Subject: Watch drone for our fire and coast service

Hello,

We watch a wooded coast for fires in summer and for boats in trouble all year. We have no runway, only forest clearings and harbour yards. We need a flying-wing drone that takes off and lands vertically and cruises like an aeroplane. Our hangar team will assemble and maintain it, 12 a year for us and two neighbouring services.

It carries a steerable day and thermal camera, plus 30 kg of our own equipment. That comes in a box 350 x 250 x 120 mm with M6 fixings at 300 x 200 mm. We want at least five hours in the air at 100 km/h or more. Our trucks carry petrol, and there is no mains supply in the field.

Take-off mass must stay under 200 kg and the span under 7.5 m. For the trailer it must come apart with hand tools into pieces no longer than 3.8 m.

Allow 90 seconds of hover for take-off and the same for landing, with at least a quarter more lift in hand. Expect touch-downs at 1.2 m/s with full load, on ground with stones up to 60 mm high. In the air, allow for turns and gusts of 2.5 g. It will meet salt air, light rain and 40 °C.

We mend our aircraft ourselves, without ovens or a clean room, so ordinary damage must be repairable that way. This is a premium machine. Reliability comes before price, but tooling has to make sense for a dozen aircraft a year.

Please send us a concept with your calculations, and tell us plainly where it falls short.

Regards,
Head of maintenance, air watch

**Design reasoning**

**What the clearing and the five hours ask for**

I start from a dry mass budget of 109 kg. Summed piece by piece in metal, the aircraft comes to about 125 kg, an estimate still to be weighed. With 19 kg of petrol and 30 kg of equipment it takes off at 174 kg, or 1,707 N, and I size everything for that.

At a lift-to-drag ratio of 14, drag is 122 N. At 30 m/s and 80 % propeller efficiency that is 4.6 kW. For strength I take 3.2 g, which leaves a margin over 2.5 g.

**Petrol for cruise, batteries for lift**

An all-electric aircraft is simpler. But five hours at 4.6 kW is 23 kWh, and a pack of 1.33 kWh weighs 8 kg, so the batteries alone would weigh 138 kg. Petrol therefore drives the cruise, and two 8 kg packs serve the hover and start the engine, whose generator refills them in cruise.

**Where the lift rotors go**

Fans buried in the wing would be clean, but the root is only 1,105 mm long and 133 mm thick. Hover power rises as the discs shrink: four 600 mm fans would draw about 750 A, and two 90 s hovers would take 37 Ah from a 30 Ah pack. Four open rotors of 1,118 mm draw about 400 A (23.5 kW ideal, 30 kW at the shafts, 35 kW at 89 V), which is 20 Ah.

Fixed arms would stand across the airflow for five hours. Swinging them in cuts the arm length facing the wind from 1.21 to 0.64 m a side. The rear arms stay at 35° because their discs must clear the legs.

With the arms out, the rotors stand at y 1,094 and 2,334 and the centre of mass at 1,650. A front rotor carries 1,707 x 684 / 1,240 / 2 = 471 N, or about 480 N with its 8° lean. It can give 720 N. In hover its motor needs about 27 N m, against 28 N m rated for two minutes and 41 N m peak.

**Arms that swing but do not give**

A rear arm loads its pivot with 720 N x 0.98 m = 706 N m. The crossed roller bearing takes 29.5 kN x 42.5 mm = 1,254 N m. The arm is 57.15 x 38.1 x 2 box tube in 6061-T6. At its last root screws it sees 611 N m, about 165 MPa with the holes taken out.

The gear motor gives 3.5 N m, which the 96:17 gears raise to about 17 N m at the arm after losses. I estimate the air load at 22 m/s at about 11 N m, still to be tested. A rotor's 41 N m reaction would put 7.3 N m back on that gearbox, so a sprung 8 mm bolt locks each arm for hover. At 48 mm radius it carries 854 N, or 17 MPa in shear. The locks' switches must report home before the rotors start.

**A swept wing that comes off**

The main spar is swept 33.5°. A straight joining tube would run 446 mm forward by the centreline, through the equipment bay. Instead, a channel beam crosses the body and each wing plugs into a fork at its end.

At 1 g the wing's net lift gives about 450 N m at the root. At 3.2 g that is 1,440 N m, or 1,730 N m along the spar. Two lugs 84 mm apart turn it into 20.6 kN each, and one upright 12 mm bolt takes each lug in double shear at 91 MPa. The sweep also twists the fork by 955 N m. A lattice tie passes that to the two beams, 375 mm apart, as 2.5 kN up and down. The rear joint carries shear only.

There is no tail, so the wing behind the rear spar turns up 7° from x 1,450 outward and trims the aircraft. One elevon a side steers it. At 35 m/s and full travel I estimate 750 Pa x 0.23 m² x 0.17 m x 0.25 = 7 N m, against the servo's 16 N m through equal 60 mm levers.

**A pusher that turns slowly**

The flat twin gives 15 kW at 7,000 rpm. Driven directly, the 980 mm propeller would pass the speed of sound at its tips (359 m/s). A 2:1 planetary reducer brings them to 180 m/s with about 40 N m. The starter-generator sits on the propeller shaft.

The engine hangs on eight rubber mounts, and its tail plate stands 6 mm clear of the skin so that the unit can roll and sag. A belly scoop of about 130 cm² feeds cold air, which rises past the cylinders and leaves through the hump. The engine gives more than idle only in forward flight.

**Landing on stones**

The rear legs are tapered 7075 plates 19 mm thick that act as springs of about 23 N/mm. Each carries some 55 kg. With the rotors still holding the weight, 1.2 m/s gives 58 mm of travel, 1.36 kN and about 290 MPa across the outer bolt holes. With the lift cut it is 87 mm, 2.0 kN and about 430 MPa, not far below the 470 MPa at which 7075 plate of this thickness yields. The nose leg stands on a rubber foot.

The tail sinks a little further than the legs. The rear rotor discs clear the ground by 147 mm unloaded, about 85 mm at touch-down and about 54 mm with the lift cut. The pusher clears it by only 85 mm, which would leave about 15 mm even with the lift held. So it is parked one blade up, which raises its lowest tip to 330 mm.

**Sheet metal for a dozen a year**

Carbon laminate would be lighter, but it needs large moulds, heat and clean work for both building and repair. I use bonded aluminium.

- **Skins:** 5052 from 0.38 to 0.61 mm, drawn over punches, so they have no undercuts. Each body skin is three panels, butt-welded.
- **Ribs and frames:** laser-cut and folded. Their flanges are split into short straight tabs that follow the curve within a glue line.
- **Wing joints and swing decks:** milled 7075, where the loads concentrate.
- **Fairings, ducts and covers:** printed PA12, with no tooling.
- **Tank:** rotationally moulded polyethylene, about 26 litres.

Engine, motors, rotors, bearings, servos, batteries and turret are bought. Paint protects the outside and the elevon servos are sealed. But fans blow outside air over the speed controllers, and its salt would eat bare sheet and open circuits. So all aluminium inside is conversion-coated and primed before bonding, and all open circuit boards are to be lacquered, the controllers' too, which the parts list doesn't ask for yet. Bores, gear teeth, sliding faces and hinge rods have the conversion coat alone, so salt remains a risk there: they must be greased, and a salt-spray test must show how often.

**Leads and hoses**

Two packs in series feed copper bars through a fuse and a contactor, and then four speed controllers. The main fuse, at 600 A, is too large to protect the 25 mm² leads to one controller. So each controller has a 250 A fuse of its own, which holds the 240 A or so of full thrust. Two share a holder on each keel; the lead from the bars to it, up to about half a metre, has only the main fuse. Before release the fuses must move to the bars, or that length be cased against chafing. On the swing board, narrow copper bridges join one connector pin to its large copper area, since a solid joint would be hard to solder. Motor leads pass through the bores of the pivots and along inside the arms. One blind-mating plug serves each wing. Every engine lead has its own fireproof grommet in the firewall.

**Building and opening it**

Beams, keels and bulkheads are joined first, then the lower skin. Legs, tank and engine go in while the top is open, and the upper skin closes the body. The wings slide on and are bolted from below. Swing decks, batteries and equipment also go in from below. The engine slides out aft.

**Check against the brief**

- **Equipment:** the space is met, at 370 x 280 x 143 mm with an M6 grid of 100 mm. The battery leads pass close behind the box and are tied back to the battery tray. The 30 kg on the plate is to be load-tested.
- **Camera:** met, with endless pan and tilt from 10° up to straight down, though the nose leg stands in the view straight ahead.
- **Mass under 200 kg:** met at an estimated 174 kg as drawn. It is 16 kg over my own dry budget. To the limit 26 kg are left, of which the primer takes about 0.5 kg and the higher legs and the tank hatch will take a part; the finished aircraft is to be weighed.
- **Five hours:** to be tested. At 0.55 kg/kWh, with 0.4 kW for electrics and the packs recharged, I expect about 6.5 h.
- **100 km/h:** to be tested.
- **Span and trailer:** met, at 6.4 m span. The wings are 3.4 m long and the body 3.2 m with its rotor blades.
- **Lift in hand:** not shown yet. Free rotors give 1.5 times on a front one, the worst, and about 1.4 times in the thinner air at 40 °C. But wing and body cover part of each disc; that loss has to be worked out, and measured on a thrust stand with the wing in place.
- **Hover time:** to be tested, with 20 of 30 Ah used.
- **No mains:** to be tested. A landing leaves about 20 Ah in the packs, enough for the next take-off, and the generator refills them in cruise.
- **2.5 g and 1.2 m/s:** not shown yet. For 2.5 g only the wing joint is worked out; spars, skins and glue lines must follow. The rear legs have little margin if the lift is cut at touch-down, and their sum leaves out the stress peaks at the bolt holes and a landing on one leg. The new legs must cover both, and the nose leg's shock needs its own sum. Load and drop tests must confirm them.
- **60 mm stones:** missed. On level ground about 85 mm are left if the pusher is parked and the rotors hold the weight until the legs settle, and about 54 mm if the lift is cut at touch-down. But a stone under one rear foot lowers the far disc by 60 x 1.03 / 1.55 = 40 mm, to about 45 mm even with the lift held. All three legs must grow until discs and unparked pusher pass over such stones with room to spare, even with the lift cut and one foot on a stone; their section has to be worked out anew, with more margin, and will cost mass.
- **Weather:** to be tested.
- **Repair:** partly met. Bolted units are exchanged and skins patched cold, but a bonded skin does not come off whole, and a leaking tank cannot be exchanged. Larger damage needs pressed skin sections, let in with cold adhesive and rivets.
- **Price and tooling:** not costed. The drawn skins need many punches for a dozen aircraft a year; their cost per aircraft has to be worked out before any is ordered.

These points stay open until the changes named are made and you have answered the question in the first:

- Losing any one rotor ends the hover. A second one on each arm has no room: above the arm it would strike the wing, and below the first the rear leg in cruise. So the ground must be kept clear of people for take-off and landing, at least as far out as the aircraft hovers high. Whether your clearings and harbour yards allow that, you have still to tell me.
- The aircraft must not fly with less than 12 kg in the equipment bay, or its balance is wrong. So a steel ballast plate must come with it, 350 x 250 x 18 mm and 12.4 kg, for the same M6 holes. The front rotors carry 55 % of the weight at full load, 50 % with 12 kg in the bay and 46 % with none, and the autopilot refuses forward flight below 50 %. These figures must be worked out again for the heavier legs.
- The tank stays in for good. Only its bung comes out. To exchange a leaking one, it needs a full-size belly hatch and a floor screwed in as two halves, since a whole one fills the width between the keels and cannot pass the hatch's frame. Floor, straps and hatch frame have to be worked out.
- Until the legs are higher, landing depends on ground without such stones, on the pusher being parked and on the lift being held until the legs settle.

The model below has neither the full-size tank hatch, the higher legs nor the ballast plate yet. It is not released until all three are in and the leads from the bars to the controllers' fuses are protected as said above.

design.py (build123d, millimetres) builds the pieces and their assembly, and ends with product, the parts list, where each made piece names the folder of its shop programs. Its other words: bodies: what moves as one, the first standing still; joins: how the copies of a body hold; joints: a tree, each at 0 in the pose drawn; stops: copies that meet at the end of a range; loops: pins that close a linkage; couples: gears, screws, belts and cables; cables: drawn only; order: each copy with the way it comes from, and how far; show: about six seconds of the product at work; carries: the load of its use; yearly: how many are made in a year; spec: the ratings, loads, sizes and flows of such a product; drives: what moves each axis; tools: tool points with their payload; balances: it walks, flies, swims or balances. Part 1 of 6:

FILE: design.py
"""A blended-wing VTOL surveillance drone with four lift rotors on swinging arms and a petrol pusher.

x runs across the span (+x is the aircraft's left, hand = 1), y aft from the nose, z up from the floor.
"""
import math
from bisect import bisect
from functools import cache
from itertools import pairwise

from build123d import *


# ---- Lines: the inside of the skin
CHORD_Z = 545  # the wings' chord plane above the floor
ROOT_X, TIP_X, TAIL_Y = 700, 3020, 2880
ROOT_LE, ROOT_CHORD, LE_SWEEP, TE_SWEEP = 1125, 1105, 36.5, 26.7
WEDGE, STRAIGHT, NOSE_POWER, FOIL_PEAK, CAMBER = 0.1, 0.66, 2.2, 0.6, 0.11  # a section of 12 %, a wedge from 66 % of the chord on
REFLEX, REFLEX_X, REFLEX_BLEND = 7, 1450, 48  # behind the rear spar the wing turns up by this angle, from nothing at the root to all of it at this station, over this length
LINES = [  # x, leading edge, trailing edge, aerofoil above and below, hump above and below
    (0, -10, 3160, 178, 192, 174, 105),
    (100, 42, 3112, 170, 182, 160, 101),
    (200, 172, 2945, 150, 156, 126, 92),
    (275, 295, 2700, 131, 130, 90, 76),
    (350, 440, 2420, 113, 106, 47, 48),
    (425, 600, 2282, 99, 89, 17, 20),
    (500, 765, 2228, 87, 78, 4, 5),
    (575, 930, 2206, 78, 72, 0, 0),
    (650, 1068, 2210, 71, 69, 0, 0)]
WATERLINE = [(-20, 496), (200, 511), (600, 533), (1000, 544), (1100, CHORD_Z)]  # y and z of the parting between the skins
HUMP_LENGTH, HUMP_PEAK, HUMP_EDGE = 2100, 0.29, 0.003
STATION_PITCH, BODY_POINTS, WING_POINTS, PANEL_X = 25, 56, 64, 212
BOND, LAND_BOND, NOSE_GAP, SEAM, SLIP = 0.12, 0.08, 0.2, 0.6, 0.05  # glue line under a skin, under a doubler and along the leading edge; gap between panels; play between flat faces
UPPER, LOWER = 1, -1
BODY_SKIN, HATCH_T, WING_SKIN, ELEVON_SKIN, LAND_T = 0.61, 0.46, {UPPER: 0.46, LOWER: 0.38}, 0.38, 1.21  # the wing's upper skin is in compression, and so the thicker
HANDS, MIRRORED = (1, -1), ("", " mirrored")  # a flanged piece of the right side is the mirror image of the left one
VENT_X, VENT_Y, VENT_A, VENT_B, VENT_FOOT, VENT_WALL, VENT_RIM = 146, 2510, 58, 54, 682, 1.5, 14
SHROUD_X, SHROUD_W, SHROUD_TOP, CYLINDER_OFFSET, DUCT_SEAL = (76, 160), 100, 56, 8, (4, 8)  # the box of baffles round each cylinder, and the seal on it
SCOOP_W, SCOOP_R, SCOOP_RIM, SCOOP_ROWS = 236, 25, 12, [(2445, 325), (2485, 328), (2525, 343), (2555, 364), (2578, 390)]  # ram-air scoop on the engine hatch: y and z of its floor
INLET_Y, INLET = 2500, (210, 98, 20)  # the opening above the scoop
FAN, FAN_H, FAN_BORE, FAN_GRID, INSERT = 80, 25, 76, 71.5, (5, 6)  # fans on the controller hatches; heat-set insert M4
OUTLET_Y, OUTLET_A, OUTLET_B = 2630, 48, 36  # way out for the tailpipe and for the air that cools the silencer
HATCHES, HATCH_WS, HATCH_R = [(860, 1400), (1930, 2320), (2420, 2790)], (370, 370, 300), 40  # payload, avionics and engine hatches in the belly
COOLER_AT, COOLER, COOLER_LAP, COOLER_T, COOLER_FAN_Y, COOLER_SEAT = (303, 1680), (130, 310), 14, 1.8, 1595, 9  # the opening under each pair of speed controllers
LAND_OUT, LAND_IN, HATCH_EDGE, HATCH_PITCH = 12, 19, 11, 125
HAND_HOLE_D, NOSE_HOLE_XY = 104, (-94, 244)  # hand holes in the belly, beside the nose leg's screws and under the tank's bung
NOSE_STRIP_T, NOSE_LAP, BEAD = 0.38, 13, (14, 5)  # inside each leading edge a strip laps both skins by this; adhesive fills the trailing edges so far forward or so high
SWITCHES, SWITCH_D, ANTENNA_XY, ANTENNA_STUD = {"Arming switch": (-265, 2050), "Master switch": (265, 2050)}, 16, (0, 1680), 12
PORTS, PITOT_XY, PITOT = {"Charging socket": (-265, 1300), "Fuel coupling": (265, 2150)}, (-130, 450), (50, 90, 8)  # the probe's mast, length and diameter
BREATHER_XY, BREATHER_HOLE, HOSE_Y, HOSE_D, DRAIN_YS, DRAIN_D = (100, 1885), 14, 1916, 7, (1450, 1885, 2352), 8
FIN_SLOT, NOSE_SLOT = (245, 2420, 42, 78), (0, 287, 16, 74)  # where the struts leave the belly: x, y, width, length; a rear strut has room to spring upward

# ---- Frame
KEEL_X, KEEL_T, MID_RIB_X, RIB_T, END_RIB_T = 200, 1.21, 400, 0.61, 1.21
TAB_LEG, TAB_GAP, TAB_RELIEF, TAB_SAG, TAB_LENGTHS = 13, 4, 1.5, 0.25, (16, 130)  # ribs and frames have flanges, parted into straight tabs that follow the skin within a glue line
TAB_ROOM, TAB_BOND = 23, 0.05  # the brake's punch needs so much between two flanges; the glue line at a tab's corners
BEAM_PLAY, CLEATS = 0.6, {"main": 96, "rear": 36}  # round a beam in a rib; length of the angles that join the two
SKIN_CLIP, SKIN_CLIPS = (90, 16, 0.61), {  # length, leg, thickness; the bend, and the places along a keel
    "Skin clip": (99, {UPPER: (1160, 1300, 1425, 1550), LOWER: (1300, 1425, 1550, 1700)}), "Steep skin clip": (106, {UPPER: (880, 1925), LOWER: (880,)})}
BAY = KEEL_X - KEEL_T / 2 - SLIP  # half the clear width between the keels
MAIN_SPAR, REAR_SPAR = 0.33, 0.67
MAIN_Y, REAR_Y = round(ROOT_LE + MAIN_SPAR * ROOT_CHORD), round(ROOT_LE + REAR_SPAR * ROOT_CHORD)
BEAMS = {  # face of the web, the way its flanges point along y, middle height, depth, flange, thickness, bend radius
    "main": (MAIN_Y, -1, 555, 116, 32, 2.28, 6),
    "rear": (REAR_Y, 1, CHORD_Z, 58, 42, 3.04, 7.6)}
BEAM_HOLE_D = {"main": 58, "rear": 24}
BEAM_END, BEAM_HOLES, BEAM_TAPER = 640, (-300, -100, 0, 100, 300), (410, 500, 25)  # between these two stations the rear flanges narrow to this
KEEL_WINDOWS = [(215, 290, 480, 565), (370, 560, 465, 625), (590, 790, 515, 670), (860, 1120, 475, 665), (1150, 1420, 475, 665), (1520, 1835, 455, 520),
                (1520, 1835, 610, 680), (1930, 2120, 425, 525), (2150, 2270, 432, 525), (1930, 2120, 585, 680), (2150, 2335, 585, 680)]
MID_RIB_WINDOWS = [(620, 720, 505, 585), (745, 1040, 487, 628), (1065, 1425, 478, 636), (1520, 1835, 495, 598), (1930, 2110, 515, 574)]
ROOT_RIB_HOLES, WINDOW_R = [(1200, 50), (1280, 80), (1380, 96), (1575, 84), (1775, 60), (1950, 34), (2005, 24), (2050, 16)], 24
MID_RIB_TABS, END_RIB_TABS = [(0.015, 0.95)], [(0.035, 0.3), (0.41, 0.61), (0.71, 0.88)]  # along the chord; the end ribs leave room for the spars
NOSE_FRAME_Y, NOSE_FRAME_T, BAY_FRAME_Y, PANEL_T, HEAVY_T, FLANGE = 335, 1.9, 830, 1.21, 1.52, 22
FIREWALL_Y, FIREWALL_T, FIREWALL_X = 2370, 2.66, 364
FIREWALL_FLANGE, FIREWALL_TABS = (0.61, 15), {UPPER: [(-330, 330)], LOWER: [(-330, -272), (-214, 214), (272, 330)]}  # thickness and width on the firewall; the struts pass between the lower runs
TAIL_T, TAIL_X, TAIL_GAP, TAIL_FRAME_T, TAIL_FRAME_X = 2.28, 206, 6, 2.28, 212  # the tail plate rolls and sags with the engine on its rubbers, within its gap to the skin
TAIL_WINDOW = [(34, 137), (54, 106), (78, 84), (78, 60), (166, 60), (190, 16), (190, -16), (166, -60), (99, -60), (99, -100), (18, -100), (18, -114)]  # half the way through which the engine goes, from the thrust line
FIREWALL_AFT = FIREWALL_Y + FIREWALL_T
SERVO_XZ, SENSOR_XZ, ENCODER_XZ, SPARK_XZ, HOSE_XZ, PHASES_XZ = (100, 610), (-100, 610), (-32, 440), (275, 560), (-100, 680), (0, 440)  # where the engine's leads pass the firewall
FIREWALL_LEADS = {5: [SERVO_XZ, SENSOR_XZ, ENCODER_XZ, *[(hand * SPARK_XZ[0], SPARK_XZ[1]) for hand in HANDS]], HOSE_D: [HOSE_XZ], 11: [PHASES_XZ]}  # each lead has a grommet of its own size
ANGLE_LEG, ANGLE_T, ANGLE_Z = 25.4, 1.6, (470, 660)
TRAYS = {  # middle y, length, height of the underside
    "turret": (680, 230, 462), "battery": (1155, 590, 684), "tank": ((MAIN_Y + REAR_Y) / 2, 382, 416), "avionics": (2136, 422, 545)}
RISER_Y, RISER_D = 165, 36  # where the engine's leads rise through the avionics tray
RAIL_YS, RAIL_W, RAIL_Z, PAYLOAD_W, PAYLOAD_T, PAYLOAD_GRID, PAYLOAD_BOLT_X = (902, 1358), 56, 432, 300, 2.28, 100, (-125, 0, 125)
PAYLOAD_FOLD = (392, 6, 20)  # the plate's folded edges: length, bend radius, leg

# ---- Wings
RIB_COUNT, WING_RIB_T, RIB_EDGE, RIB_NOTCH, ROOT_RIB_GAP = 9, 0.46, 7, 10, 3
RIB_TABS = {"nose": (0.03, 0.322), "box": (0.387, 0.634), "tail": (0.695, 0.87)}  # along the chord
RIB_HOLES = {"nose": (0.085, 0.17, 0.275), "box": (0.408, 0.512, 0.605), "tail": (0.73, 0.8)}
RIB_XS = [ROOT_X + ROOT_RIB_GAP + k * (TIP_X - ROOT_X - ROOT_RIB_GAP - END_RIB_T / 2) / (RIB_COUNT - 1) for k in range(RIB_COUNT)]
SPARS = {"main": (MAIN_SPAR, 0.335, 0.37, 1.52, 4), "rear": (REAR_SPAR, 0.666, 0.638, 0.91, 2.5)}  # web, flange root and edge along the chord, thickness, bend radius
SPAR_ENDS, SPAR_HOLE_PITCH, SPAR_CAP = (724, 2996), 100, (1100, 18, 2.28)
SPAR_SLOT, SPAR_SLOTS_X = (82, 0.65), 1280  # outside this station the main spar's lightening holes are slots: their length, and their part of its depth
STRINGERS, STRINGER_LENGTH = {UPPER: (0.215, 0.46, 0.56), LOWER: (0.46, 0.56)}, {UPPER: 1780, LOWER: 1040}  # places along the chord
STRINGER, STRINGER_NOTCH = (10, 0.46), (9, 18, 11)  # leg and thickness; a rib's notch before and behind its line, and its depth
FORKS = {"main": (98, 94, 24, 12, 110), "rear": (36, 18, 20, 8, 35)}  # height on the beam, tongue's height, width, bolt's shoulder and its length
JAWS = {"main": (110, 549), "rear": (FORKS["rear"][0], CHORD_Z)}  # height over a fork's jaws, and of their middle above the floor
LUG_T, LUG_REACH, LUG_PLAY, LUG_TAPER = 10, 28, (0.1, 0.4), 53  # the main tongue's two lugs: thickness, length from the bolt, play on the inner and outer face; where it has thinned to its blade
CLEVIS_X, CLEVIS_R, CLEVIS_LEAD = (642, 655), 5, 1  # the main fork's head and its two slots begin here; their corners and lead-in
FORK_HOLES, FORK_HOLE = (545, 595), 40  # lightening holes in the main fork's web
SHOULDER_SCREW = {12: (10, 16, 18, 9, 6), 8: (6, 11, 13, 5.5, 4)}  # ISO 7379: thread and its length, head and its height, key
ANCHOR_NUT, ANCHOR_BASE, ANCHOR_SCREWS, BOLT_PLAY = {10: (17, 11.6), 6: (11, 8)}, (18, 18, 1.6), [(-14, -5), (-14, 5)], 0.03  # on each fork: barrel and height; the base's reach, width and thickness
FORK_X, FORK_WEB, THROAT_R, WING_BOLT_X, TONGUE_T, TONGUE_LENGTH = (506, 636, 652, 692), 8, 6, 674, 11, 215
TONGUE_TIP, TONGUE_HOLE = (90, 6), 44  # from so far behind the bolt the main tongue's blade thins to this; its lightening holes
TONGUE_SCREWS = {"main": ((50, 100, 150, 200), (-36, 36)), "rear": ((65, 112, 159), (0,))}  # along the spar, and above the tongue's middle
TONGUE_WINDOWS = {"main": (7, 46), "rear": (1, 28)}  # in the root ribs: middle aft of the bolt, and width
TIE_X, TIE_T, TIE_EDGE, TIE_CHORD, TIE_R = 647, 12.7, 9, 9, 4  # the tie is a lattice: the width of its chords and bars, and the corners between them
TIE_NODES, TIE_BOSS = (18, 115, 205, 285, 350), (30, 16)  # where the bars meet the chords, above and below in turn; the metal round a screw
PLUG_Y, PLUG_SIZE, PLUG_SCREWS = 1680, (40, 18), 52  # blind-mating plug at the wing root
ELEVON_X, ELEVON_SPAN, HINGE_BACK, ELEVON_GAP, SHROUD, ELEVON_TRAVEL = 1600, 1360, 50, 2.5, 7, 25
ELEVON_RIBS, ELEVON_RIB_T, HORN_T, HORN, HINGE_ROD = (2.15, 340, 1020, ELEVON_SPAN - 2.15), 0.91, 3.04, 60, (7.938, 1.2)
HORN_AT, HORN_SLOT = ELEVON_SPAN / 2, (HORN_T + 2, 26)
ELEVON_STRIPS = {"Inner elevon strip": (14, HORN_AT - 4), "Outer elevon strip": (HORN_AT + 16, ELEVON_SPAN - 14)}  # inside the nose, between the hinges
END_RIBS = (-ELEVON_GAP - 2, ELEVON_SPAN + ELEVON_GAP + 2)
HINGES = ((3.8, 1), (HORN_AT + 7, 1), (ELEVON_SPAN - 3.8, -1))  # place along the elevon, and the way its foot points
BRACKET_T, BRACKET_R, BRACKET_FOOT, BRACKET_SCREWS, BUSH = 2.28, 10, 38, (16, 29), (8, 10, 5.5, 15, 1)
BRACKET_KINDS, HINGE_KINDS = {"Hinge bracket": (BRACKET_R, (0,)), "Horn bracket": (16, (-8, 8))}, ("Hinge bracket", "Horn bracket", "Hinge bracket")  # half the foot's height, its rows of screws
DOUBLER, DOUBLER_T, DOUBLER_LEG = (-40, 80), 1.52, 16  # inside the rear spar, from and to along it from the horn's bracket
PEEP_HOLES, PEEP_D = [(-106, 26), (-106, ELEVON_SPAN - 26)], 50  # plugged holes in the lower skin by the end brackets' screws: aft of the hinge and along it
SERVO_AHEAD, SERVO, SERVO_SCREWS, SERVO_BAY, COVER_T = 150, (62, 30, 100), (48, 80), (96, 146), 2
CAP_REACH, CAP_ROUND, CAP_LIFT, CAP_WALL, CAP_SPLIT, LENS = (80, 180), 50, 14, 1.6, 3170, (3062, 2945)  # the cap is in two parts to fit the printer
CAP_SCREWS, CAP_BOSS = ((0.235, -11), (0.64, -5)), (11.4, 8.4, 4)  # along the chord and above the chord plane; boss, its bore and its foot

# ---- Arms and lift rotors
PIVOT_X, PIVOT_YS, ARM_Z, DROOP = 570, (1570, 1785), 456, 8
ARM_LENGTH, ARM_RANGE = {"front": 640, "rear": 980}, {"front": (-15, 40), "rear": (26, 55)}  # degrees outward from fore and aft
STOWED = {"front": 7, "rear": 35}  # in cruise: the front discs clear each other by 174 and the turret by 66, a rear disc its leg by 53
ARMS = [("front", 1, 15), ("front", -1, 1), ("rear", 1, 35), ("rear", -1, 35)]  # station, hand, angle as it stands
PARKED = (24, -18, 0, 0)  # each rotor's angle to its arm
TUBE_W, TUBE_H, TUBE_T, TUBE_R = 57.15, 38.1, 2, 5
WHEEL_FACE, WHEEL_RISE, WHEEL_WEB, WHEEL_RECESS, WHEEL_NECK, HUB_D, HUB_BORE, PILOT = 10, 9.5, 6.5, 75, 84, 78, 50, 4
PODS = {"root": (84, 43, 100, HUB_BORE, -6), "mount": (62, 32, 48, 24, 0)}  # diameter, shoulder, length of the prongs, pocket, height of the leads' bore
PRONG, PRONG_W, CABLE_SLOT, POD_FILLET, POD_DEPTH, LEAD_BORE = 33.7, 47, {"root": 18, "mount": 22}, 8, 35, 17
PRONG_Y, PRONG_SCREWS = (PRONG_W + CABLE_SLOT["root"]) / 4, {"root": (12, 88), "mount": (26, 42)}
PRONG_HOLES = {"root": [(x, 0, 16) for x in (30, 50, 70)], "mount": [(11, 0, 21), (27, 8, 11), (40, 8, 11)]}  # they lighten the prongs: place along, height, diameter
MOUNT_CROSS, HUB_WINDOW = (56, 14), 9.5  # two slots lighten the motor mount between its screws, and holes the arm's hub between the pivot screws
RING, RING_TRACK, RING_PCD, RING_SINK, RING_TURN, RING_Z = (55, 120, 15), (85, 6), (65, 105), (9.5, 5.4), 22.5, 504  # crossed roller bearing RU85
DECK_W, DECK_L, DECK_Z, DECK_FLOOR, DECK_TOP, DECK_WALL, DECK_RIB, DECK_BORE = 140, 372, 517, 526, 549, 4, 14, 92
LEDGE, LEDGE_SCREW_X, LEDGE_SCREW_Z, DECK_SCREW_X = (15.875, 19.05), (-50, 0, 50), 535, (-62, -25, 25, 62)
LID_T, LID_SCREW_X, LID_NOTCH, CLIP_X = 4.76, (-52, -26, 0, 26, 52), 68, -50
CLIP_D, CLIP_W, CLIP_T, CLIP_LINER, CLIP_BEND, CLIP_HOLE, CLIP_REACH, CLIP_END, CLIP_RUN, CLIP_ARC, CLIP_WIDE = 15, 12, 0.8, 1.5, 1.5, 5.3, 14.5, 20.5, 6.74, 293, 14.4  # P-clip 15 x 12
CLIP_Z, CLIP_LEGS = CLIP_D / 2 + CLIP_LINER + CLIP_T, 2 * CLIP_T + 0.2
DECK_COVER, COVER_POSTS, POST_D, POST_FOOT = (164, 378, 1.8), [(x, y) for x in (-58, 58) for y in (-160, 0, 160)], 12, 4
MODULE, WHEEL_TEETH, PINION_TEETH, BACKLASH = 1.25, 96, 17, 0.1
STOP_R, STOP_PIN, STOP_PLAY, STOP_TURN = 48, (10, 24), 0.3, {"front": 135, "rear": -90}  # the wheel's pin stands so many degrees from its arm
WHEEL_WINDOW, WHEEL_WINDOWS = 11, (25, 45, 65, 85, 105)  # lightening holes, so many degrees to both sides of the pin, where the lock does not ride
LOCK, LOCK_NOSE, LOCK_BOLT, LOCK_STROKE, LOCK_LOBE = (25, 26), (14, 13), 8, 7, 62  # solenoid bolt: case, threaded nose; it drops into the wheel opposite the pin
PINION_Z, PINION_FACE, PINION_HUB, PINION_BUSH, JOURNAL, JOURNAL_PLAY = 527.2, 12, (17.5, 8.6), (14, 16, 5.5, 22, 1), (5.5, 4.5), 0.04
GEAR_CENTRES, PINION_TURN = MODULE * (WHEEL_TEETH + PINION_TEETH) / 2, 48  # the pinion stands so many degrees from straight inboard
PINION_X, PINION_Y = GEAR_CENTRES * math.cos(math.radians(PINION_TURN)), GEAR_CENTRES * math.sin(math.radians(PINION_TURN))
GEARBOX, GEARBOX_SCREWS, SHAFT_D, SHAFT_L, SHAFT_FLAT = (58, 40, 33), [(x, y) for x in (-13, 35) for y in (-15, 15)], 8, 15, 3
MOTOR_D, MOTOR_H, MOTOR_BASE, MOTOR_PCD, ROTOR_PCD = 140, 68, 102, 42, 34
PIVOT_SCREW, PIVOT_THREAD, MOUNT_SINK = 60, 8.5, 30
ROTOR_D, ROTOR_PITCH, ROTOR_HUB, CLAMP_T = 1118, 508, (54, 18), 4.76  # 44 x 20 inch
ROTOR_BLADE = [(0.035, 36), (0.14, 48), (0.3, 78), (0.5, 88), (0.7, 80), (0.87, 62), (0.96, 44), (1, 26)]  # part of the radius, chord
BLADE_CAMBER, ROTOR_RPM = 0.04, 3800  # of the chord, on the rotors and the pusher; the most that a lift motor is let turn

# ---- Engine and pusher
THRUST_Z, PUSHER_D, PUSHER_PITCH, PUSHER_HUB, PUSHER_PCD, PUSHER_ANGLE = 575, 980, 700, (90, 38), 60, 183  # the pitch suits the geared engine
PUSHER_BLADE = [(0.06, 46), (0.18, 50), (0.32, 66), (0.5, 76), (0.7, 70), (0.87, 54), (0.96, 38), (1, 22)]
GENERATOR_D, GENERATOR_H, GENERATOR_EARS = 118, 56, 110
STATOR_LEADS = {"Tail grommet": (18, (0, -40)), "Encoder grommet": (12, (-40, 0))}  # hole and place: phases and encoder leave forward from under the stator's base
ISOLATOR, ENGINE_BOLTS, ENGINE_PLATE, ROTOR_SHAFT = (30, 30), (120, 132), 8.5, 20
TAIL_ISOLATOR, TAIL_MOUNT_XZ = (25, 20), [(x, THRUST_Z + z) for x in (-118, 118) for z in (-85, 85)]
ENGINE_Y, TAIL_FRAME_Y = FIREWALL_AFT + ISOLATOR[1], TAIL_Y - TAIL_T - TAIL_ISOLATOR[1]
ENGINE_LENGTH, CYLINDER_AT = TAIL_Y - TAIL_T - ENGINE_Y, VENT_Y - ENGINE_Y  # its nose bears on the tail plate, and its cylinders lie under the vents
CRANKCASE, INTAKE, INTAKE_SCREWS, THROTTLE_Z, FILTER_H = (100, 200, 104), (0, 56, 110), (-36, 36), 32, 24
NOSE_SPIGOT, BELL_HUB, BELL_PILOT, CRANK_STUD = (40, 5.5), (36, 5), (20, 44), (12, 21)  # diameter and length, or start
CRANK_SEAT, CRANK_TAPER, KEY_R = 25, 10, 11  # the bell sits on a taper of 1:10
ENGINE_RPM, REDUCTION = 7000, 2  # the crankshaft's sun gear drives the propeller shaft's ring gear through planets on fixed pins, and so turns against it
GEARCASE, GEAR_ROOM, SUN_GEAR, RING_GEAR = (96, 250, 60), (86, 258, 44), (36, 268, 22), (82, 268, 30)  # in the engine's nose: diameter, start behind its mounting face, length
EXHAUST_Y, STUB, TAILPIPE = CYLINDER_AT + 110, (24, 110), (96, 115)  # the silencer's stub: diameter, end; the pipe: start, length
TANK, TANK_R, TANK_WALL, TANK_NECK, STRAP_W, STRAP_T, STRAP_EAR = (320, 362, 262), 30, 3, (50, 10), 25, {"tank": 1.21, "battery": 3.04}, 30  # 26 litres and room to expand
TANK_BEAD, TANK_STRAPS, BATTERY, BATTERY_Y, BATTERY_STRAPS, STRAP_GROOVE, PAD_T, TANK_PAD = (-56, 60, 4), (-95, 95), (130, 350, 105), 1130, (-110, 110), 3, 4, 5
BUNG_AT = (75, 80)  # in the tank's bottom, over one of its floor's four windows
BEAM_PAD = (240, (REAR_Y - MAIN_Y - TANK[1]) / 2, 30)  # foam between the tank and each beam

# ---- Legs
STRUT_T, STRUT_ROOT, STRUT_WINDOW, STRUT_TIP, TANG = {"fin": 19.05, "nose": 12.7}, (12, 76), 24, {"fin": 14, "nose": 24}, {"fin": 66, "nose": 60}  # each strut ends in a parallel tang
BLOCK, BLOCK_BOLTS, BLOCK_FIXINGS, BLOCK_FIT = (88.9, 78, 19.05), [(u, v) for u in (-28, 28) for v in (32, 62)], (-30, 0, 30), 10.2
LEG_ANGLE, NOSE_POST, POST_GAP = (88.9, 7.938, 70), (38.1, 4.8), 8  # extruded angles: leg, wall, length
NOSE_WEB, NOSE_WEB_HOLES, NOSE_WEB_BOLTS = (120, 1.21), [(z, 50) for z in (450, 540, 630)], (26, (410, 520, 595, 670))  # length and thickness; height and diameter; behind the bulkhead and heights
FIN_ROOT, FIN_SPLAY, FIN_LENGTH, FIN_FOOT_V = (160, 504), 38.3, 785, 121  # x and z of its bolts, degrees below level, length, foot behind the firewall
FIN_ROWS, FIN_JOINT, FAIRING_WALL = [(40, -70, 265, 36), (762, 74, 226, 23)], 410, 1.2  # along the leg, leading and trailing edge, thickness
NOSE_BLOCK_Z, NOSE_FOOT_Y, NOSE_SOLE, SHOE_T, SHOE_SCREW_PITCH = 468, 231, 20, 6.35, 13  # the rubber sole is the nose leg's spring; a shoe spreads the strut's load over it
NOSE_ROWS = [(60, 128, -22, 33), (NOSE_BLOCK_Z - NOSE_SOLE - SHOE_T - SLIP, 135, 56, 23)]
SKID_D, SKID_L, SKID_BORE, SKID_SOLID, SKID_TANG, SKID_CAP = 34.925, 240, 32, 28, 12, (10, 1.6)  # the tang reaches so far past the axis; spigot and wall of the end caps

# ---- Equipment
TURRET_D, TURRET_BASE, TURRET_BALL, TURRET_CHEEK, TURRET_DROP, TURRET_PCD = 140, 94, 150, 58, 190, 100
DAMPER, DAMPER_GRID, TURRET_PLATE_T = (20, 20), 170, 2.28
UNITS = {  # case along x, along y, height; middle on its tray; what it is; grams
    "Autopilot": ((84, 46, 32), (0, -160), "autopilot with three damped inertial units, compass, pitot and static ports, two supply inputs, 5 V 2.5 A", 110),
    "Data radio": ((76, 56, 22), (-124, -160), "telemetry and video radio, 12 V 1.5 A", 170),
    "Fuel pump": ((76, 44, 40), (124, -160), "sealed fuel pump with filter, regulator, shut-off valve and filling port, 12 V 1.5 A", 330),
    "Generator regulator": ((120, 70, 40), (-92, 70), "starter-generator regulator, CAN: cranks from and charges the lift packs, 110 V 35 A, parks on the encoder; "
                            "step-down to 28 V 1000 W with master relay and ideal-diode output", 800),
    "Backup battery": ((120, 62, 42), (95, 70), "lithium-ion backup battery 7S 25.2 V 4 Ah, 40 A, with protection, thermistor, charger and switched ideal-diode output", 560),
    "Engine controller": ((100, 56, 28), (-92, 165), "engine control unit for injection and throttle, 12 V 2 A", 220),
    "Ignition": ((80, 50, 30), (95, 165), "twin capacitor-discharge ignition module, 12 V 1 A", 190)}
CONTACTOR, CONTACTOR_AT, FUSE, FUSE_AT = (52, 52, 62), (-140, 225), (56, 32, 30), (-42, 225)
SMALL_UNIT, CHARGE_UNITS = (44, 26, 24), {"Charging relay": (-155, 275), "Charger fuse": (-82, 275), "Starter fuse": (-9, 275)}
BUS_AT, BUS_BAR, BUS_PITCH, BUS_POST, BUS_POST_X = (102, 228), (170, 25, 3.04), 44, (20, 25), 74
BUS_STUDS, BUS_COVER, BUS_COVER_X = [(-48, 10), (-22, 8), (2, 8), (26, 8), (50, 8)], (178, 66, 48, 1.6), 40  # place and thread: the supply, then each arm
LUGS, DISC_SPRING = {10: (20, 4, 14, 21), 8: (16, 3, 10, 17)}, {10: (23, 2.5), 8: (18, 2)}  # palm, its thickness, barrel, its distance from the bolt; DIN 6796
CONTROLLER, CONTROLLER_YS, CONTROLLER_Z = (126, 60, 40), (1590, 1765), 565
FEED_FUSES, FEED_FUSES_AT = (104, 28, 30), (1439, 555)  # a holder of two stands upright on each keel, ahead of the main beam: its y and z
COMPUTER, COMPUTER_Z, ALTIMETER, ALTIMETER_X, RECEIVER, LAMP = (180, 140, 60), 565, (40, 30, 50), 140, (44, 22, 36), (22, 16, 20)
EAR, EAR_T = 7, 2.5  # a unit's screws stand this far beyond its case
BOARDS = {"Power board": ((190, 90), (-84, -45)), "Swing board": ((130, 80), (95, -45))}
SOCKETS = {
    "Power board": {"supply": (-71, 35), "backup": (-88, 26.5), "swing": (-51, 35), "payload": (-37, 35), "left wing": (-15, 36), "right wing": (13, 36), "left fans": (40, 36), "right fans": (56, 36), "altimeter": (74, 36),
                    "autopilot": (-70, -37), "second supply": (-48, -37), "radio": (-22, -37), "pump": (-9, -37), "engine": (4, -37), "ignition": (17, -37), "arming": (56, -37), "contactor": (72, -37)},
    "Swing board": {"front left": (42, 32), "rear left": (14, 32), "front right": (-14, 32), "rear right": (-42, 32), "supply": (-42, -31), "autopilot": (42, -32),
                    "left locks": (46, 2), "right locks": (-46, 2)}}
BOARD_T, BOARD_EDGE, STANDOFF, STANDOFF_D, BOARD_POSTS = 1.6, 5, 8, 4.2, {"Power board": (29,), "Swing board": ()}  # the long board has a third pair of stand-offs
GROMMET_LIP, GROMMET_WALL, SEAL_WALL = 1.6, 3.5, 6

# ---- Standard sizes
PITCH = {3: 0.5, 4: 0.7, 5: 0.8, 6: 1, 8: 1.25, 10: 1.5, 12: 1.75}
CLEAR = {3: 3.4, 4: 4.5, 5: 5.5, 6: 6.6, 8: 9, 10: 10.5}
CAP_HEAD = {3: (5.5, 2.5), 4: (7, 3), 5: (8.5, 4), 6: (10, 5), 8: (13, 6), 10: (16, 8)}  # ISO 4762: head, key
BUTTON_HEAD = {3: (5.7, 1.65, 2), 4: (7.6, 2.2, 2.5), 5: (9.5, 2.75, 3), 6: (10.5, 3.3, 4), 8: (14, 4.4, 5)}  # ISO 7380: head, height, key
ROD_END, ROD_BALL = (16, 6, 27, 9, 11), (11.1, 8)  # ISO 12240-4, M5: eye, width, reach, shank, thread; ball and its width
CLINCH = {4: (5.4, 7.9, 2), 5: (6.4, 8.7, 2), 6: (8.7, 11, 4)}  # shank, body, height
X, Y, Z = Vector(1, 0, 0), Vector(0, 1, 0), Vector(0, 0, 1)
OVER = Rot(180, 0, 0)
ON_FLOOR = (Align.CENTER, Align.CENTER, Align.MIN)
HANGING = (Align.CENTER, Align.CENTER, Align.MAX)


# ================================================================ Lines
def tan(degrees):
    return math.tan(math.radians(degrees))


def batten(rows, start=None, end=None):
    """A fair curve through (x, value) rows with the given end slopes; it runs on straight past the last row."""
    xs, ys = zip(*rows)
    steps = [b - a for a, b in zip(xs, xs[1:])]
    rates = [(b - a) / h for a, b, h in zip(ys, ys[1:], steps)]
    slopes = [rates[0] if start is None else start, *rates[1:], rates[-1] if end is None else end]
    for _ in range(40):
        for i in range(1, len(xs) - 1):
            a, b = steps[i - 1], steps[i]
            slopes[i] = (3 * (rates[i - 1] * b + rates[i] * a) - b * slopes[i - 1] - a * slopes[i + 1]) / (2 * (a + b))

    def value(x):
        if x >= xs[-1]:
            return ys[-1] + slopes[-1] * (x - xs[-1])
        i = max(bisect(xs, x) - 1, 0)
        t = (x - xs[i]) / steps[i]
        return (1 - t) ** 2 * ((1 + 2 * t) * ys[i] + t * steps[i] * slopes[i]) + t * t * ((3 - 2 * t) * ys[i + 1] + (t - 1) * steps[i] * slopes[i + 1])
    return value


ROOT_HEIGHT, TAPER = WEDGE * FOIL_PEAK * ROOT_CHORD, tan(TE_SWEEP) - tan(LE_SWEEP)
ROOT_LINE = (ROOT_X, ROOT_LE, ROOT_LE + ROOT_CHORD, ROOT_HEIGHT, ROOT_HEIGHT, 0, 0)
WING_SLOPES = (tan(LE_SWEEP), tan(TE_SWEEP), WEDGE * FOIL_PEAK * TAPER, WEDGE * FOIL_PEAK * TAPER, 0, 0)
BATTENS = [batten([(row[0], row[k + 1]) for row in (*LINES, ROOT_LINE)], 0, slope) for k, slope in enumerate(WING_SLOPES)]
waterline = batten(WATERLINE, None, 0)


def reflex(x, aft):
    """How far the wing has turned up, at a distance behind its rear spar."""
    grown, aft = min(max((abs(x) - ROOT_X) / (REFLEX_X - ROOT_X), 0), 1), max(aft, 0)
    return tan(REFLEX) * grown ** 3 * (10 - 15 * grown + 6 * grown ** 2) * (aft ** 2 / (2 * REFLEX_BLEND) if aft < REFLEX_BLEND else aft - REFLEX_BLEND / 2)


def mould(x, s, side):
    """The inside of the skin at station x and chord fraction s."""
    le, te, above, below, hump_above, hump_below = (line(abs(x)) for line in BATTENS)
    y, fore = le + s * (te - le), max(1 - s / STRAIGHT, 0)
    q = min(max(te - y, 0) / HUMP_LENGTH, 1)
    foil = (1 - s) * math.sqrt(1 - fore ** NOSE_POWER) / FOIL_PEAK
    hump = (math.sqrt(q + HUMP_EDGE) - math.sqrt(HUMP_EDGE)) * (1 - q) ** 2 / (HUMP_PEAK - math.sqrt(HUMP_EDGE) / 2)
    height = foil * above + hump * max(hump_above, 0) if side == UPPER else foil * below + hump * max(hump_below, 0)
    return Vector(x, y, waterline(y) + CAMBER * (te - le) * s * fore ** 2 + reflex(x, (s - REAR_SPAR) * (te - le)) + side * height)


def fraction(x, y):
    le, te = BATTENS[0](abs(x)), BATTENS[1](abs(x))
    return (y - le) / (te - le)


def normal(x, s, side):
    step = 0.0002
    along = mould(x, min(s + step, 1), side) - mould(x, max(s - step, 0), side)
    return (mould(x + 1, s, side) - mould(x - 1, s, side)).cross(along).normalized() * side


def skin_point(x, s, side, out=0.0, plate=0.0):
    """The point in station x that lies `out` outside the mould line; a rib `plate` thick keeps that distance with both its edges."""
    n = normal(x, s, side)
    y = BATTENS[0](abs(x))
    way = Vector(0, n.Y * (1 - s), n.Z) if s else Vector(0, -1, waterline(y - 1) - waterline(y))  # the rims are trimmed along the parting in front and upright behind
    return mould(x, s, side) + Z * (side * NOSE_GAP / 2 * (not s)) + way * ((out - abs(n.X) * plate / 2) / way.dot(n))


def on_belly(x, y, out):
    """A place on the lower skin, its z pointing outward."""
    s = fraction(x, y)
    return seat(mould(x, s, LOWER) + normal(x, s, LOWER) * out, normal(x, s, LOWER))


def chord_steps(count, first=0.0, last=1.0):
    """Chord fractions, closer together at the ends."""
    return [first + (last - first) * (1 - math.cos(0.95 * math.pi * k / count)) / (1 - math.cos(0.95 * math.pi)) for k in range(count + 1)]


def spline(points):
    return Edge.make_spline(points, parameters=list(range(len(points))))


def closed(*runs):
    """A closed wire of curves and corner points, joined by straight lines."""
    ends = [(run @ 0, run @ 1) if isinstance(run, Edge) else (Vector(run), Vector(run)) for run in runs]
    edges = []
    for run, (_, a), (b, _) in zip(runs, ends, ends[1:] + ends[:1]):
        edges += [run] * isinstance(run, Edge) + ([Edge.make_line(a, b)] if (b - a).length > 1e-4 else [])
    return Wire(edges)


def stations(x0, x1):
    return list(range(x0, x1 + 1, STATION_PITCH))


def shell(xs, steps, side, inner, outer):
    """The layer between two distances from the mould line."""
    return Solid.make_loft([closed(spline([skin_point(x, s, side, inner) for s in steps]), spline([skin_point(x, s, side, outer) for s in steps[::-1]])) for x in xs], len(xs) == 2)


BODY_STATIONS = sorted(stations(-ROOT_X, ROOT_X) + [hand * (ROOT_X - k * ROOT_RIB_GAP) for hand in HANDS for k in (-1, 1, 4, 12)])
BODY_STEPS = chord_steps(BODY_POINTS)
PANELS = {1: (PANEL_X, ROOT_X), 0: (-PANEL_X, PANEL_X), -1: (-ROOT_X, -PANEL_X)}
WING_STATIONS, WING_STEPS = [ROOT_X + SEAM + k * (TIP_X - ROOT_X - SEAM) / 24 for k in range(25)], chord_steps(WING_POINTS)
HATCH_STATIONS = stations(-225, 225)
HATCH_STEPS = [chord_steps(20, 0.2, 0.5), chord_steps(20, 0.56, 0.85), chord_steps(20, 0.74, 0.95)]


def profile(x, side, first, last, plate, count=36, gap=BOND):
    """A rib's edge under the skin, in the rib's own plane (y, z)."""
    return spline([Vector(p.Y, p.Z) for p in (skin_point(x, s, side, -gap, plate) for s in sorted(chord_steps(count, min(first, last), max(first, last)), reverse=first > last))])


def frame_edge(y, side, half, plate, gap=BOND / 2):
    """A cross frame's edge under the skin, in the frame's own plane (x, z): the upper runs to +x, the lower back."""
    points = []
    for k in range(-20, 21):
        x = side * half * math.sin(k * math.pi / 46) / math.sin(20 * math.pi / 46)
        n = normal(x, fraction(x, y), side)
        points.append(Vector(x, mould(x, fraction(x, y), side).Z - (gap + abs(n.Y) * plate / 2) / n.Z))
    return spline(points)


# ================================================================ Places and features
def seat(at, z, x=None):
    return Plane(origin=at, z_dir=z, x_dir=x).location


def twin(place):
    """The same place on the other wing; its own y is turned over."""
    p = Plane(place)
    return seat(*(Vector(-v.X, v.Y, v.Z) for v in (p.origin, p.z_dir, p.x_dir)))

def both(*places):
    return [*places, *map(twin, places)]


def rib_place(x, t):
    return seat((x - t / 2, 0, 0), X, Y)


def frame_place(y):
    """A cross frame's place: its back face at y, its thickness and flanges forward."""
    return seat((0, y, 0), -Y, X)


def bolt_circle(pcd, count, start=0.0):
    return [(pcd / 2 * math.cos(a), pcd / 2 * math.sin(a)) for a in (math.radians(start + 360 * k / count) for k in range(count))]


def grid(a, b):
    return [(x, y) for x in (-a / 2, a / 2) for y in (-b / 2, b / 2)]


def rod(at, way, d, length):
    return Solid.make_cylinder(d / 2, length, Plane(origin=at, z_dir=way))


def drilled(holes):
    """Cutters for holes (mouth, direction, diameter, depth, kind); a blind thread's tap drill goes three pitches further, and a blind hole ends in the drill's point."""
    cutters = []
    for at, way, d, depth, kind in holes:
        at, way = Vector(at), Vector(way)
        cutters.append(rod(at - way * 2, way, d, depth + 2))
        if kind == "blind tap":
            cutters.append(rod(at, way, d - PITCH[d], depth + 3 * PITCH[d]))
        elif kind == "blind":
            cutters.append(Solid.make_cone(d / 2, 0, 0.3 * d, Plane(origin=at + way * depth, z_dir=way)))
    return cutters


def angle_section(leg, wall):
    return Face(closed((0, 0), (leg, 0), (leg, wall), (wall, wall), (wall, leg), (0, leg)))


def flange(a, b, t, r, leg, leg_end=None, angle=90.0):
    """Bend and leg on the edge a-b of a sheet that lies left of it, from z = 0 to t; the leg folds up."""
    a, b = Vector(a), Vector(b)
    along = (b - a).normalized()
    out, centre = along.cross(Z), a + Z * (t + r)

    def at(radius, turn):
        return centre + (out * math.sin(math.radians(turn)) - Z * math.cos(math.radians(turn))) * radius
    bend = Solid.revolve(Face(closed(a, b, b + Z * t, a + Z * t)), angle, Axis(centre, -along))
    way, foot = out * math.cos(math.radians(angle)) + Z * math.sin(math.radians(angle)), at(r + t, angle)
    plate = Face(closed(foot, foot + (b - a), foot + (b - a) + way * (leg_end or leg), foot + way * leg))
    return [bend, Solid.extrude(plate, at(r, angle) - foot)]


def tab(a, b, out, t):
    """A flange whose outer face looks along `out` and meets the sheet's underside from a to b: the edge at which its bend starts, and its angle."""
    angle = math.degrees(math.acos(-out.Z))
    inward = Z.cross(b - a).normalized() * (2 * t * tan(angle / 2))
    return a + inward, b + inward, angle


def skin_tabs(frame, side, runs, t, leg=TAB_LEG):
    """The tabs by which a web on an upright frame is bonded to one skin, anticlockwise round the web. Runs lie along the frame's x."""
    def height(u, w):
        p = frame.from_local_coords((u, 0, w))
        return mould(p.X, fraction(p.X, p.Y), side).Z - frame.origin.Z

    def parted(u0, u1):
        a, middle, b = (Vector(u, height(u, leg / 2)) for u in (u0, (u0 + u1) / 2, u1))
        chord, gap = (b - a).length, TAB_GAP / 2 * (u1 - u0) / (b - a).length
        if chord < 2 * TAB_LENGTHS[0] + TAB_GAP or chord < TAB_LENGTHS[1] and (middle - a).cross(b - a).length < TAB_SAG * chord:
            return [(u0, u1)]
        return parted(u0, middle.X - gap) + parted(middle.X + gap, u1)
    tabs = []
    for u0, u1 in sorted(span for run in runs for span in parted(*sorted(run))):
        rise, lean = height(u1, leg / 2) - height(u0, leg / 2), (height((u0 + u1) / 2, leg) - height((u0 + u1) / 2, 0)) / leg
        a, along, out = Vector(u0, height(u0, 0)), Vector(u1 - u0, rise), Vector(-rise / (u1 - u0), 1, -lean).normalized() * side
        across = along.cross(out).normalized() * (side * leg)
        room = min((height(p.X, p.Z) - p.Y) * out.Y for p in (a + along * (i / 6) + across * (j / 2) for i in range(7) for j in range(3)))
        a += Y * ((room - TAB_BOND) / out.Y)
        tabs.append(tab(*(a, a + along)[::-side], out, t))
    return tabs[::-side]


def notched(tabs, depth=lambda a, b: TAB_RELIEF):
    """The corners of a web's edge along a row of tabs, with a relief between each two."""
    corners = list(tabs[0][:2])
    for (a, b, _), (c, d, _) in zip(tabs, tabs[1:]):
        corners += [b + Z.cross(b - a).normalized() * depth(b, c), c + Z.cross(d - c).normalized() * depth(b, c), c, d]
    return corners


def staggered(first, narrow, last):
    """Runs of tabs for the lower and the upper skin; where a rib is too thin for two flanges, they take turns."""
    middle = (narrow + last) / 2
    return [(first, narrow), (middle + TAB_GAP, last)], [(first, middle - TAB_GAP)]


def folds(tabs, t, leg=TAB_LEG):
    return [solid for a, b, angle in tabs for solid in flange(a, b, t, t, leg - 2 * t * tan(angle / 2), angle=angle)]


def rib_frame(x, t, way=1):
    """A fore-and-aft rib of the left side, its flanges outboard (1) or inboard (-1); its own y is up."""
    return Plane(seat((x - way * t / 2, 0, 0), X * way, Y * way))


def on_rib(frame, y, z=0.0):
    return y * frame.x_dir.Y, z


def chordwise(frame, runs):
    """Runs of chord fractions, along a rib's frame."""
    return [[on_rib(frame, mould(frame.origin.X, s, UPPER).Y)[0] for s in run] for run in runs]


def flanged_web(frame, runs, t, leg=TAB_LEG):
    """Outline and flanges of a web that is bonded to both skins."""
    lower, upper = (skin_tabs(frame, side, runs, t, leg) for side in (LOWER, UPPER))
    return Face(closed(*notched(lower), *notched(upper))), folds(lower + upper, t, leg)


def spur_outline(teeth):
    """Involute teeth at 20 degrees, one of them on +x."""
    pitch = MODULE * teeth / 2
    base, tip, root = pitch * math.cos(math.radians(20)), pitch + MODULE, pitch - 1.25 * MODULE

    def flank(radius, tooth, side):
        pressure = math.acos(min(base / radius, 1))
        half = (math.pi * MODULE / 2 - BACKLASH) / (2 * pitch) + tan(20) - math.radians(20) - math.tan(pressure) + pressure
        turn = 2 * math.pi * tooth / teeth + side * half
        return Vector(radius * math.cos(turn), radius * math.sin(turn))
    radii, runs = (max(base, root), pitch, tip), []
    for k in range(teeth):
        runs += [flank(root, k, -1), Edge.make_three_point_arc(*(flank(r, k, -1) for r in radii)), Edge.make_three_point_arc(*(flank(r, k, 1) for r in radii[::-1])), flank(root, k, 1)]
    return Face(closed(*runs))


def aerofoil(plane, le, te, thick, count=12, camber=0.0):
    """A section on a plane, its chord along the plane's x, its trailing edge 1 thick; its middle line arches by `camber` toward y."""
    def point(k):
        s = (1 - math.cos(0.8 * math.pi * k / count)) / (1 - math.cos(0.8 * math.pi))
        return plane.from_local_coords((le + s * (te - le), 4 * camber * s * (1 - s) + math.copysign(1.3 * thick * math.sqrt(s) * (1 - s) + 0.5 * s, k)))
    return closed(spline([point(k) for k in range(-count, count + 1)]))


# ================================================================ Body skins
def hatch_screws(k):
    """Plan places of a hatch's screws."""
    y0, y1 = HATCHES[k]
    x, a, b = HATCH_WS[k] / 2 - HATCH_EDGE, y0 + HATCH_R + 10, y1 - HATCH_R - 10
    count = round((b - a) / HATCH_PITCH)
    return [(hand * x, a + (b - a) * i / count) for hand in HANDS for i in range(count + 1)] + [(hand * HATCH_PITCH / 2, y) for hand in HANDS for y in (y0 + HATCH_EDGE, y1 - HATCH_EDGE)]


@cache
def hatch_outline(k, grow):
    with BuildSketch() as outline:
        with Locations((0, sum(HATCHES[k]) / 2)):
            RectangleRounded(HATCH_WS[k] + 2 * grow, HATCHES[k][1] - HATCHES[k][0] + 2 * grow, HATCH_R + grow)
    return outline.sketch


def belly_holes(points, d):
    """Holes square to the lower skin."""
    return [(Plane(on_belly(x, y, 3)).origin, -Plane(on_belly(x, y, 3)).z_dir, d, 6, "") for x, y in points]


def fork_y(which):
    """The middle of a wing fork's jaws."""
    y, way, *_, t, _ = BEAMS[which]
    return y + way * (t + FORKS[which][2] / 2)


FIN_WAY = Vector(math.cos(math.radians(FIN_SPLAY)), 0, -math.sin(math.radians(FIN_SPLAY)))
FIN_PLACE = seat((FIN_ROOT[0], FIREWALL_AFT, FIN_ROOT[1]), FIN_WAY.cross(Y), FIN_WAY)  # x down the leg, y aft, z through the strut
NOSE_PLACE = seat((0, NOSE_FRAME_Y - NOSE_FRAME_T, NOSE_BLOCK_Z), -X, -Z)  # x down the leg, y forward
COOLER_SCREWS = [(COOLER_AT[0] + side * (COOLER[0] + COOLER_LAP) / 2, COOLER_AT[1] + y) for side in (-1, 1) for y in (-135, 0, 135)]
HAND_HOLES = {"Nose hatch": NOSE_HOLE_XY, "Tank hatch": (BUNG_AT[0], TRAYS["tank"][0] + BUNG_AT[1])}
HAND_HOLE_SCREWS = {name: [(a + x, b + y) for x, y in bolt_circle(HAND_HOLE_D + COOLER_LAP, 4, 45)] for name, (a, b) in HAND_HOLES.items()}
HAND_HOLE_SPOTS = sum(HAND_HOLE_SCREWS.values(), [])
LOWER_SKIN_HOLES = (belly_holes([*SWITCHES.values(), *PORTS.values()], SWITCH_D + 0.5) + belly_holes([ANTENNA_XY, PITOT_XY], ANTENNA_STUD + 0.5) + belly_holes([BREATHER_XY], BREATHER_HOLE)
                    + belly_holes([(0, y) for y in DRAIN_YS], DRAIN_D) + belly_holes([(hand * x, y) for hand in HANDS for x, y in COOLER_SCREWS] + HAND_HOLE_SPOTS, CLEAR[4]))
DECK_Y = (MAIN_Y + REAR_Y) / 2


@cache
def body_openings(side):
    with BuildSketch() as openings:
        if side == UPPER:
            with Locations([(hand * VENT_X, VENT_Y) for hand in HANDS]):
                Ellipse(VENT_A, VENT_B)
        else:
            for k in range(len(HATCHES)):
                add(hatch_outline(k, 0))
            with Locations((0, TRAYS["turret"][0])):
                Circle(TURRET_D / 2 + 5)
                with Locations((ALTIMETER_X, 0)):
                    Circle(ALTIMETER[1] / 2)
            with Locations(*HAND_HOLES.values()):
                Circle(HAND_HOLE_D / 2)
            with Locations(NOSE_SLOT[:2]):
                RectangleRounded(*NOSE_SLOT[2:], 3)
            for hand in HANDS:
                with Locations((hand * FIN_SLOT[0], FIN_SLOT[1])):
                    RectangleRounded(*FIN_SLOT[2:], 3)
                with Locations((hand * COOLER_AT[0], COOLER_AT[1])):
                    RectangleRounded(*COOLER, 20)
                with Locations((hand * PIVOT_X, DECK_Y)):
                    RectangleRounded(DECK_W + 4, DECK_L + 2, 3)
                with Locations([(hand * WING_BOLT_X, fork_y(which)) for which in FORKS]):
                    Circle(10)
    return openings.sketch


@cache
def body_skin(side):
    layer, openings = shell(BODY_STATIONS, BODY_STEPS, side, 0, BODY_SKIN), body_openings(side)
    with BuildPart() as skin:
        add(layer)
        with Locations((0, TAIL_Y, CHORD_Z)):
            Box(ROOT_X, ROOT_X, ROOT_X, align=(Align.CENTER, Align.MIN, Align.CENTER), mode=Mode.SUBTRACT)
        extrude(openings, 2 * CHORD_Z, dir=Z, mode=Mode.SUBTRACT)
        if side == LOWER:
            add(drilled(LOWER_SKIN_HOLES), mode=Mode.SUBTRACT)
    return skin.part


def make_body_panel(side, hand):
    """The left, middle (hand 0) or right panel of a body skin. The three are butt-welded by TIG and dressed flush"""
    whole, (first, last) = body_skin(side), PANELS[hand]
    with BuildPart() as panel:
        add(whole)
        with Locations(((first + last) / 2, TAIL_Y / 2, CHORD_Z)):
            Box(last - first, 2 * TAIL_Y, 2 * CHORD_Z, mode=Mode.INTERSECT)
    return panel.part


@cache
def air_ways():
    """In the engine hatch: the inlet above the scoop, and the outlet round the tailpipe."""
    with BuildSketch() as ways:
        with Locations((0, INLET_Y)):
            RectangleRounded(*INLET)
        with Locations((0, OUTLET_Y)):
            Ellipse(OUTLET_A, OUTLET_B)
    return ways.sketch


def make_hatch(k):
    layer, outline, ways = shell(HATCH_STATIONS, HATCH_STEPS[k], LOWER, 0, HATCH_T), hatch_outline(k, -SEAM), air_ways()
    with BuildPart() as hatch:
        add(layer)
        extrude(outline, CHORD_Z, dir=Z, mode=Mode.INTERSECT)
        add(drilled(belly_holes(hatch_screws(k), CLEAR[4])), mode=Mode.SUBTRACT)
        if HATCHES[k][0] > FIREWALL_Y:
            extrude(ways, CHORD_Z, dir=Z, mode=Mode.SUBTRACT)
    return hatch.part


def make_hatch_land(k):
    """The doubler round a hatch, which carries its clinch nuts."""
    layer, outside, inside = shell(HATCH_STATIONS, HATCH_STEPS[k], LOWER, -LAND_BOND - LAND_T, -LAND_BOND), hatch_outline(k, LAND_OUT), hatch_outline(k, -LAND_IN)
    with BuildPart() as land:
        add(layer)
        extrude(outside, CHORD_Z, dir=Z, mode=Mode.INTERSECT)
        extrude(inside, CHORD_Z, dir=Z, mode=Mode.SUBTRACT)
        add(drilled(belly_holes(hatch_screws(k), CLINCH[4][0])), mode=Mode.SUBTRACT)
    return land.part


def make_scoop():
    """Rams cold air into the engine bay, whose only ways out are between the cylinders' fins and past the silencer."""
    def form(wall):
        sections = []
        for k, (y, floor) in enumerate(SCOOP_ROWS):
            y += wall * (-1 if k in (0, len(SCOOP_ROWS) - 1) else 0)
            outline = RectangleRounded(SCOOP_W - 2 * wall, 4 * SCOOP_R + 2 * (CHORD_Z - SCOOP_ROWS[-1][1]), SCOOP_R - wall, align=(Align.CENTER, Align.MIN), mode=Mode.PRIVATE)
            sections.append(frame_place(y) * Pos(0, floor + wall * (1 + k / 8)) * outline.wire())
        return Solid.make_loft(sections)
    (front, floor), (back, _), face = SCOOP_ROWS[0], SCOOP_ROWS[-1], HATCH_T + BOND
    outside, inside, ways = form(0), form(VENT_WALL), air_ways()
    layer, above = shell(HATCH_STATIONS, HATCH_STEPS[2], LOWER, face, face + VENT_WALL), belly(-150, 150, HATCH_STEPS[2], Location(), VENT_WALL / 2, 2 * CHORD_Z)
    with BuildPart() as rim:
        add(layer)
        with BuildSketch():
            with Locations((0, (front + back + SCOOP_RIM / 2) / 2)):
                RectangleRounded(SCOOP_W + 2 * SCOOP_RIM, back - front + 1.5 * SCOOP_RIM, SCOOP_RIM)
        extrude(amount=CHORD_Z, mode=Mode.INTERSECT)
        extrude(ways, CHORD_Z, dir=Z, mode=Mode.SUBTRACT)
    with BuildPart() as scoop:
        add(outside)
        add(inside, mode=Mode.SUBTRACT)
        add(above, mode=Mode.SUBTRACT)
        add(rim.part)
    return scoop.part


DUCT_MOUTH_Z = THRUST_Z + SHROUD_TOP + DUCT_SEAL[1]


def duct_mouth(hand):
    """The middle of a cylinder's box of baffles, in plan, as seen on the left side."""
    return sum(SHROUD_X) / 2, VENT_Y + hand * CYLINDER_OFFSET


def make_vent_duct(hand):
    """Leads the warm air from a cylinder's baffles up and out of its vent."""
    xs, steps = stations(50, 250), chord_steps(16, 0.73, 0.93)
    rim, room = shell(xs, steps, UPPER, -BOND - 2, -BOND), shell(xs, steps, UPPER, -1, 20)

    def funnel(wall):
        """From the baffles' square mouth to the oval vent, by as many points on each."""
        turns, (x, y), (a, b) = [math.radians(k) for k in range(0, 360, 10)], duct_mouth(hand), ((SHROUD_X[1] - SHROUD_X[0]) / 2 - 1, SHROUD_W / 2 - 1)
        mouth = [Vector(x + (a + wall) * math.cos(t) / (r := (math.cos(t) ** 12 + math.sin(t) ** 12) ** (1 / 12)), y + (b + wall) * math.sin(t) / r, DUCT_MOUTH_Z) for t in turns]
        oval = [Vector(VENT_X + (VENT_A + wall) * math.cos(t), VENT_Y + (VENT_B + wall) * math.sin(t), VENT_FOOT) for t in turns]
        rings = [mouth, oval, [p + Z * 120 for p in oval]]
        return Solid.make_loft([Wire(Edge.make_spline(ring, periodic=True, parameters=list(range(len(ring) + 1)))) for ring in rings], True)
    with BuildPart() as neck:
        add(funnel(VENT_WALL + 0.5))
        add(room, mode=Mode.SUBTRACT)
        add(neck.solids().sort_by(Axis.Z)[0], mode=Mode.REPLACE)
    with BuildPart() as duct:
        add(rim)
        with BuildSketch(Plane.XY.offset(DUCT_MOUTH_Z)):
            with Locations((VENT_X, VENT_Y)):
                Ellipse(VENT_A + VENT_RIM, VENT_B + VENT_RIM)
        extrude(amount=200, mode=Mode.INTERSECT)
        add(neck.part)
        with BuildSketch(Plane.XY.offset(DUCT_MOUTH_Z)):  # the land for the seal
            with Locations(duct_mouth(hand)):
                RectangleRounded(SHROUD_X[1] - SHROUD_X[0] + DUCT_SEAL[0] + 1, SHROUD_W + DUCT_SEAL[0] + 1, 3)
        extrude(amount=2)
        add(funnel(0), mode=Mode.SUBTRACT)
        if hand < 0:
            mirror(about=Plane.YZ, mode=Mode.REPLACE)
    return duct.part


HAND_HOLE_PATCHES = {"Nose hatch": (stations(-175, 0), chord_steps(20, 0.008, 0.125)), "Tank hatch": (stations(-25, 175), chord_steps(12, 0.5, 0.62))}


def hand_hole(name, grow):
    with BuildSketch() as outline:
        with Locations(HAND_HOLES[name]):
            Circle(HAND_HOLE_D / 2 + grow)
    return outline.sketch


def make_hand_hole_land(name):
    """The doubler round a hand hole, which carries its clinch nuts."""
    layer, outside, inside = shell(*HAND_HOLE_PATCHES[name], LOWER, -LAND_BOND - LAND_T, -LAND_BOND), hand_hole(name, COOLER_LAP + 2), hand_hole(name, 0)
    with BuildPart() as land:
        add(layer)
        extrude(outside, CHORD_Z, dir=Z, mode=Mode.INTERSECT)
        extrude(inside, CHORD_Z, dir=Z, mode=Mode.SUBTRACT)
        add(drilled(belly_holes(HAND_HOLE_SCREWS[name], CLINCH[4][0])), mode=Mode.SUBTRACT)
    return land.part


def make_hand_hole_hatch(name):
    layer, outline = shell(*HAND_HOLE_PATCHES[name], LOWER, BODY_SKIN + SLIP, BODY_SKIN + SLIP + COOLER_T), hand_hole(name, COOLER_LAP)
    with BuildPart() as hatch:
        add(layer)
        extrude(outline, CHORD_Z, dir=Z, mode=Mode.INTERSECT)
        add(drilled(belly_holes(HAND_HOLE_SCREWS[name], CLEAR[4])), mode=Mode.SUBTRACT)
    return hatch.part


NOSE_STRIPS = {"body": (stations(0, ROOT_X), 40), "wing": ([ROOT_X - 50, TIP_X + 50], LE_SWEEP)}  # stations, and the angle in plan from which the strip is pressed


def strip_place(which):
    """x along the leading edge, y up, z forward."""
    xs, turn = NOSE_STRIPS[which]
    return Pos(mould(xs[0], 0, UPPER)) * Rot(0, 0, turn) * frame_place(0)


def nose_layer(which):
    """A band round the inside of a leading edge, in its strip's coordinates."""
    def section(x):
        first = x if which == "body" else ROOT_X
        lap = (NOSE_LAP * FOIL_PEAK / BATTENS[2](x if which == "body" else TIP_X * 0.85)) ** 2 * STRAIGHT / NOSE_POWER
        rows = [(LOWER, k) for k in range(4, 0, -1)] + [(UPPER, k) for k in range(5)]
        runs = [[skin_point(first, lap * (k / 4) ** 2, side, -out) - Z * (NOSE_GAP / 2 * (not k)) for side, k in rows] for out in (BOND, BOND + NOSE_STRIP_T)]
        if which == "wing":  # the wing is a cone: each point lies on a straight line from root to tip
            tips = [[skin_point(TIP_X, lap * (k / 4) ** 2, side, -out) - Z * (NOSE_GAP / 2 * (not k)) for side, k in rows] for out in (BOND, BOND + NOSE_STRIP_T)]
            runs = [[a + (b - a) * ((x - ROOT_X) / (TIP_X - ROOT_X)) for a, b in zip(*pair)] for pair in zip(runs, tips)]
        return closed(spline(runs[0]), spline(runs[1][::-1]))
    return strip_place(which).inverse() * Solid.make_loft([section(x) for x in NOSE_STRIPS[which][0]], which == "wing")
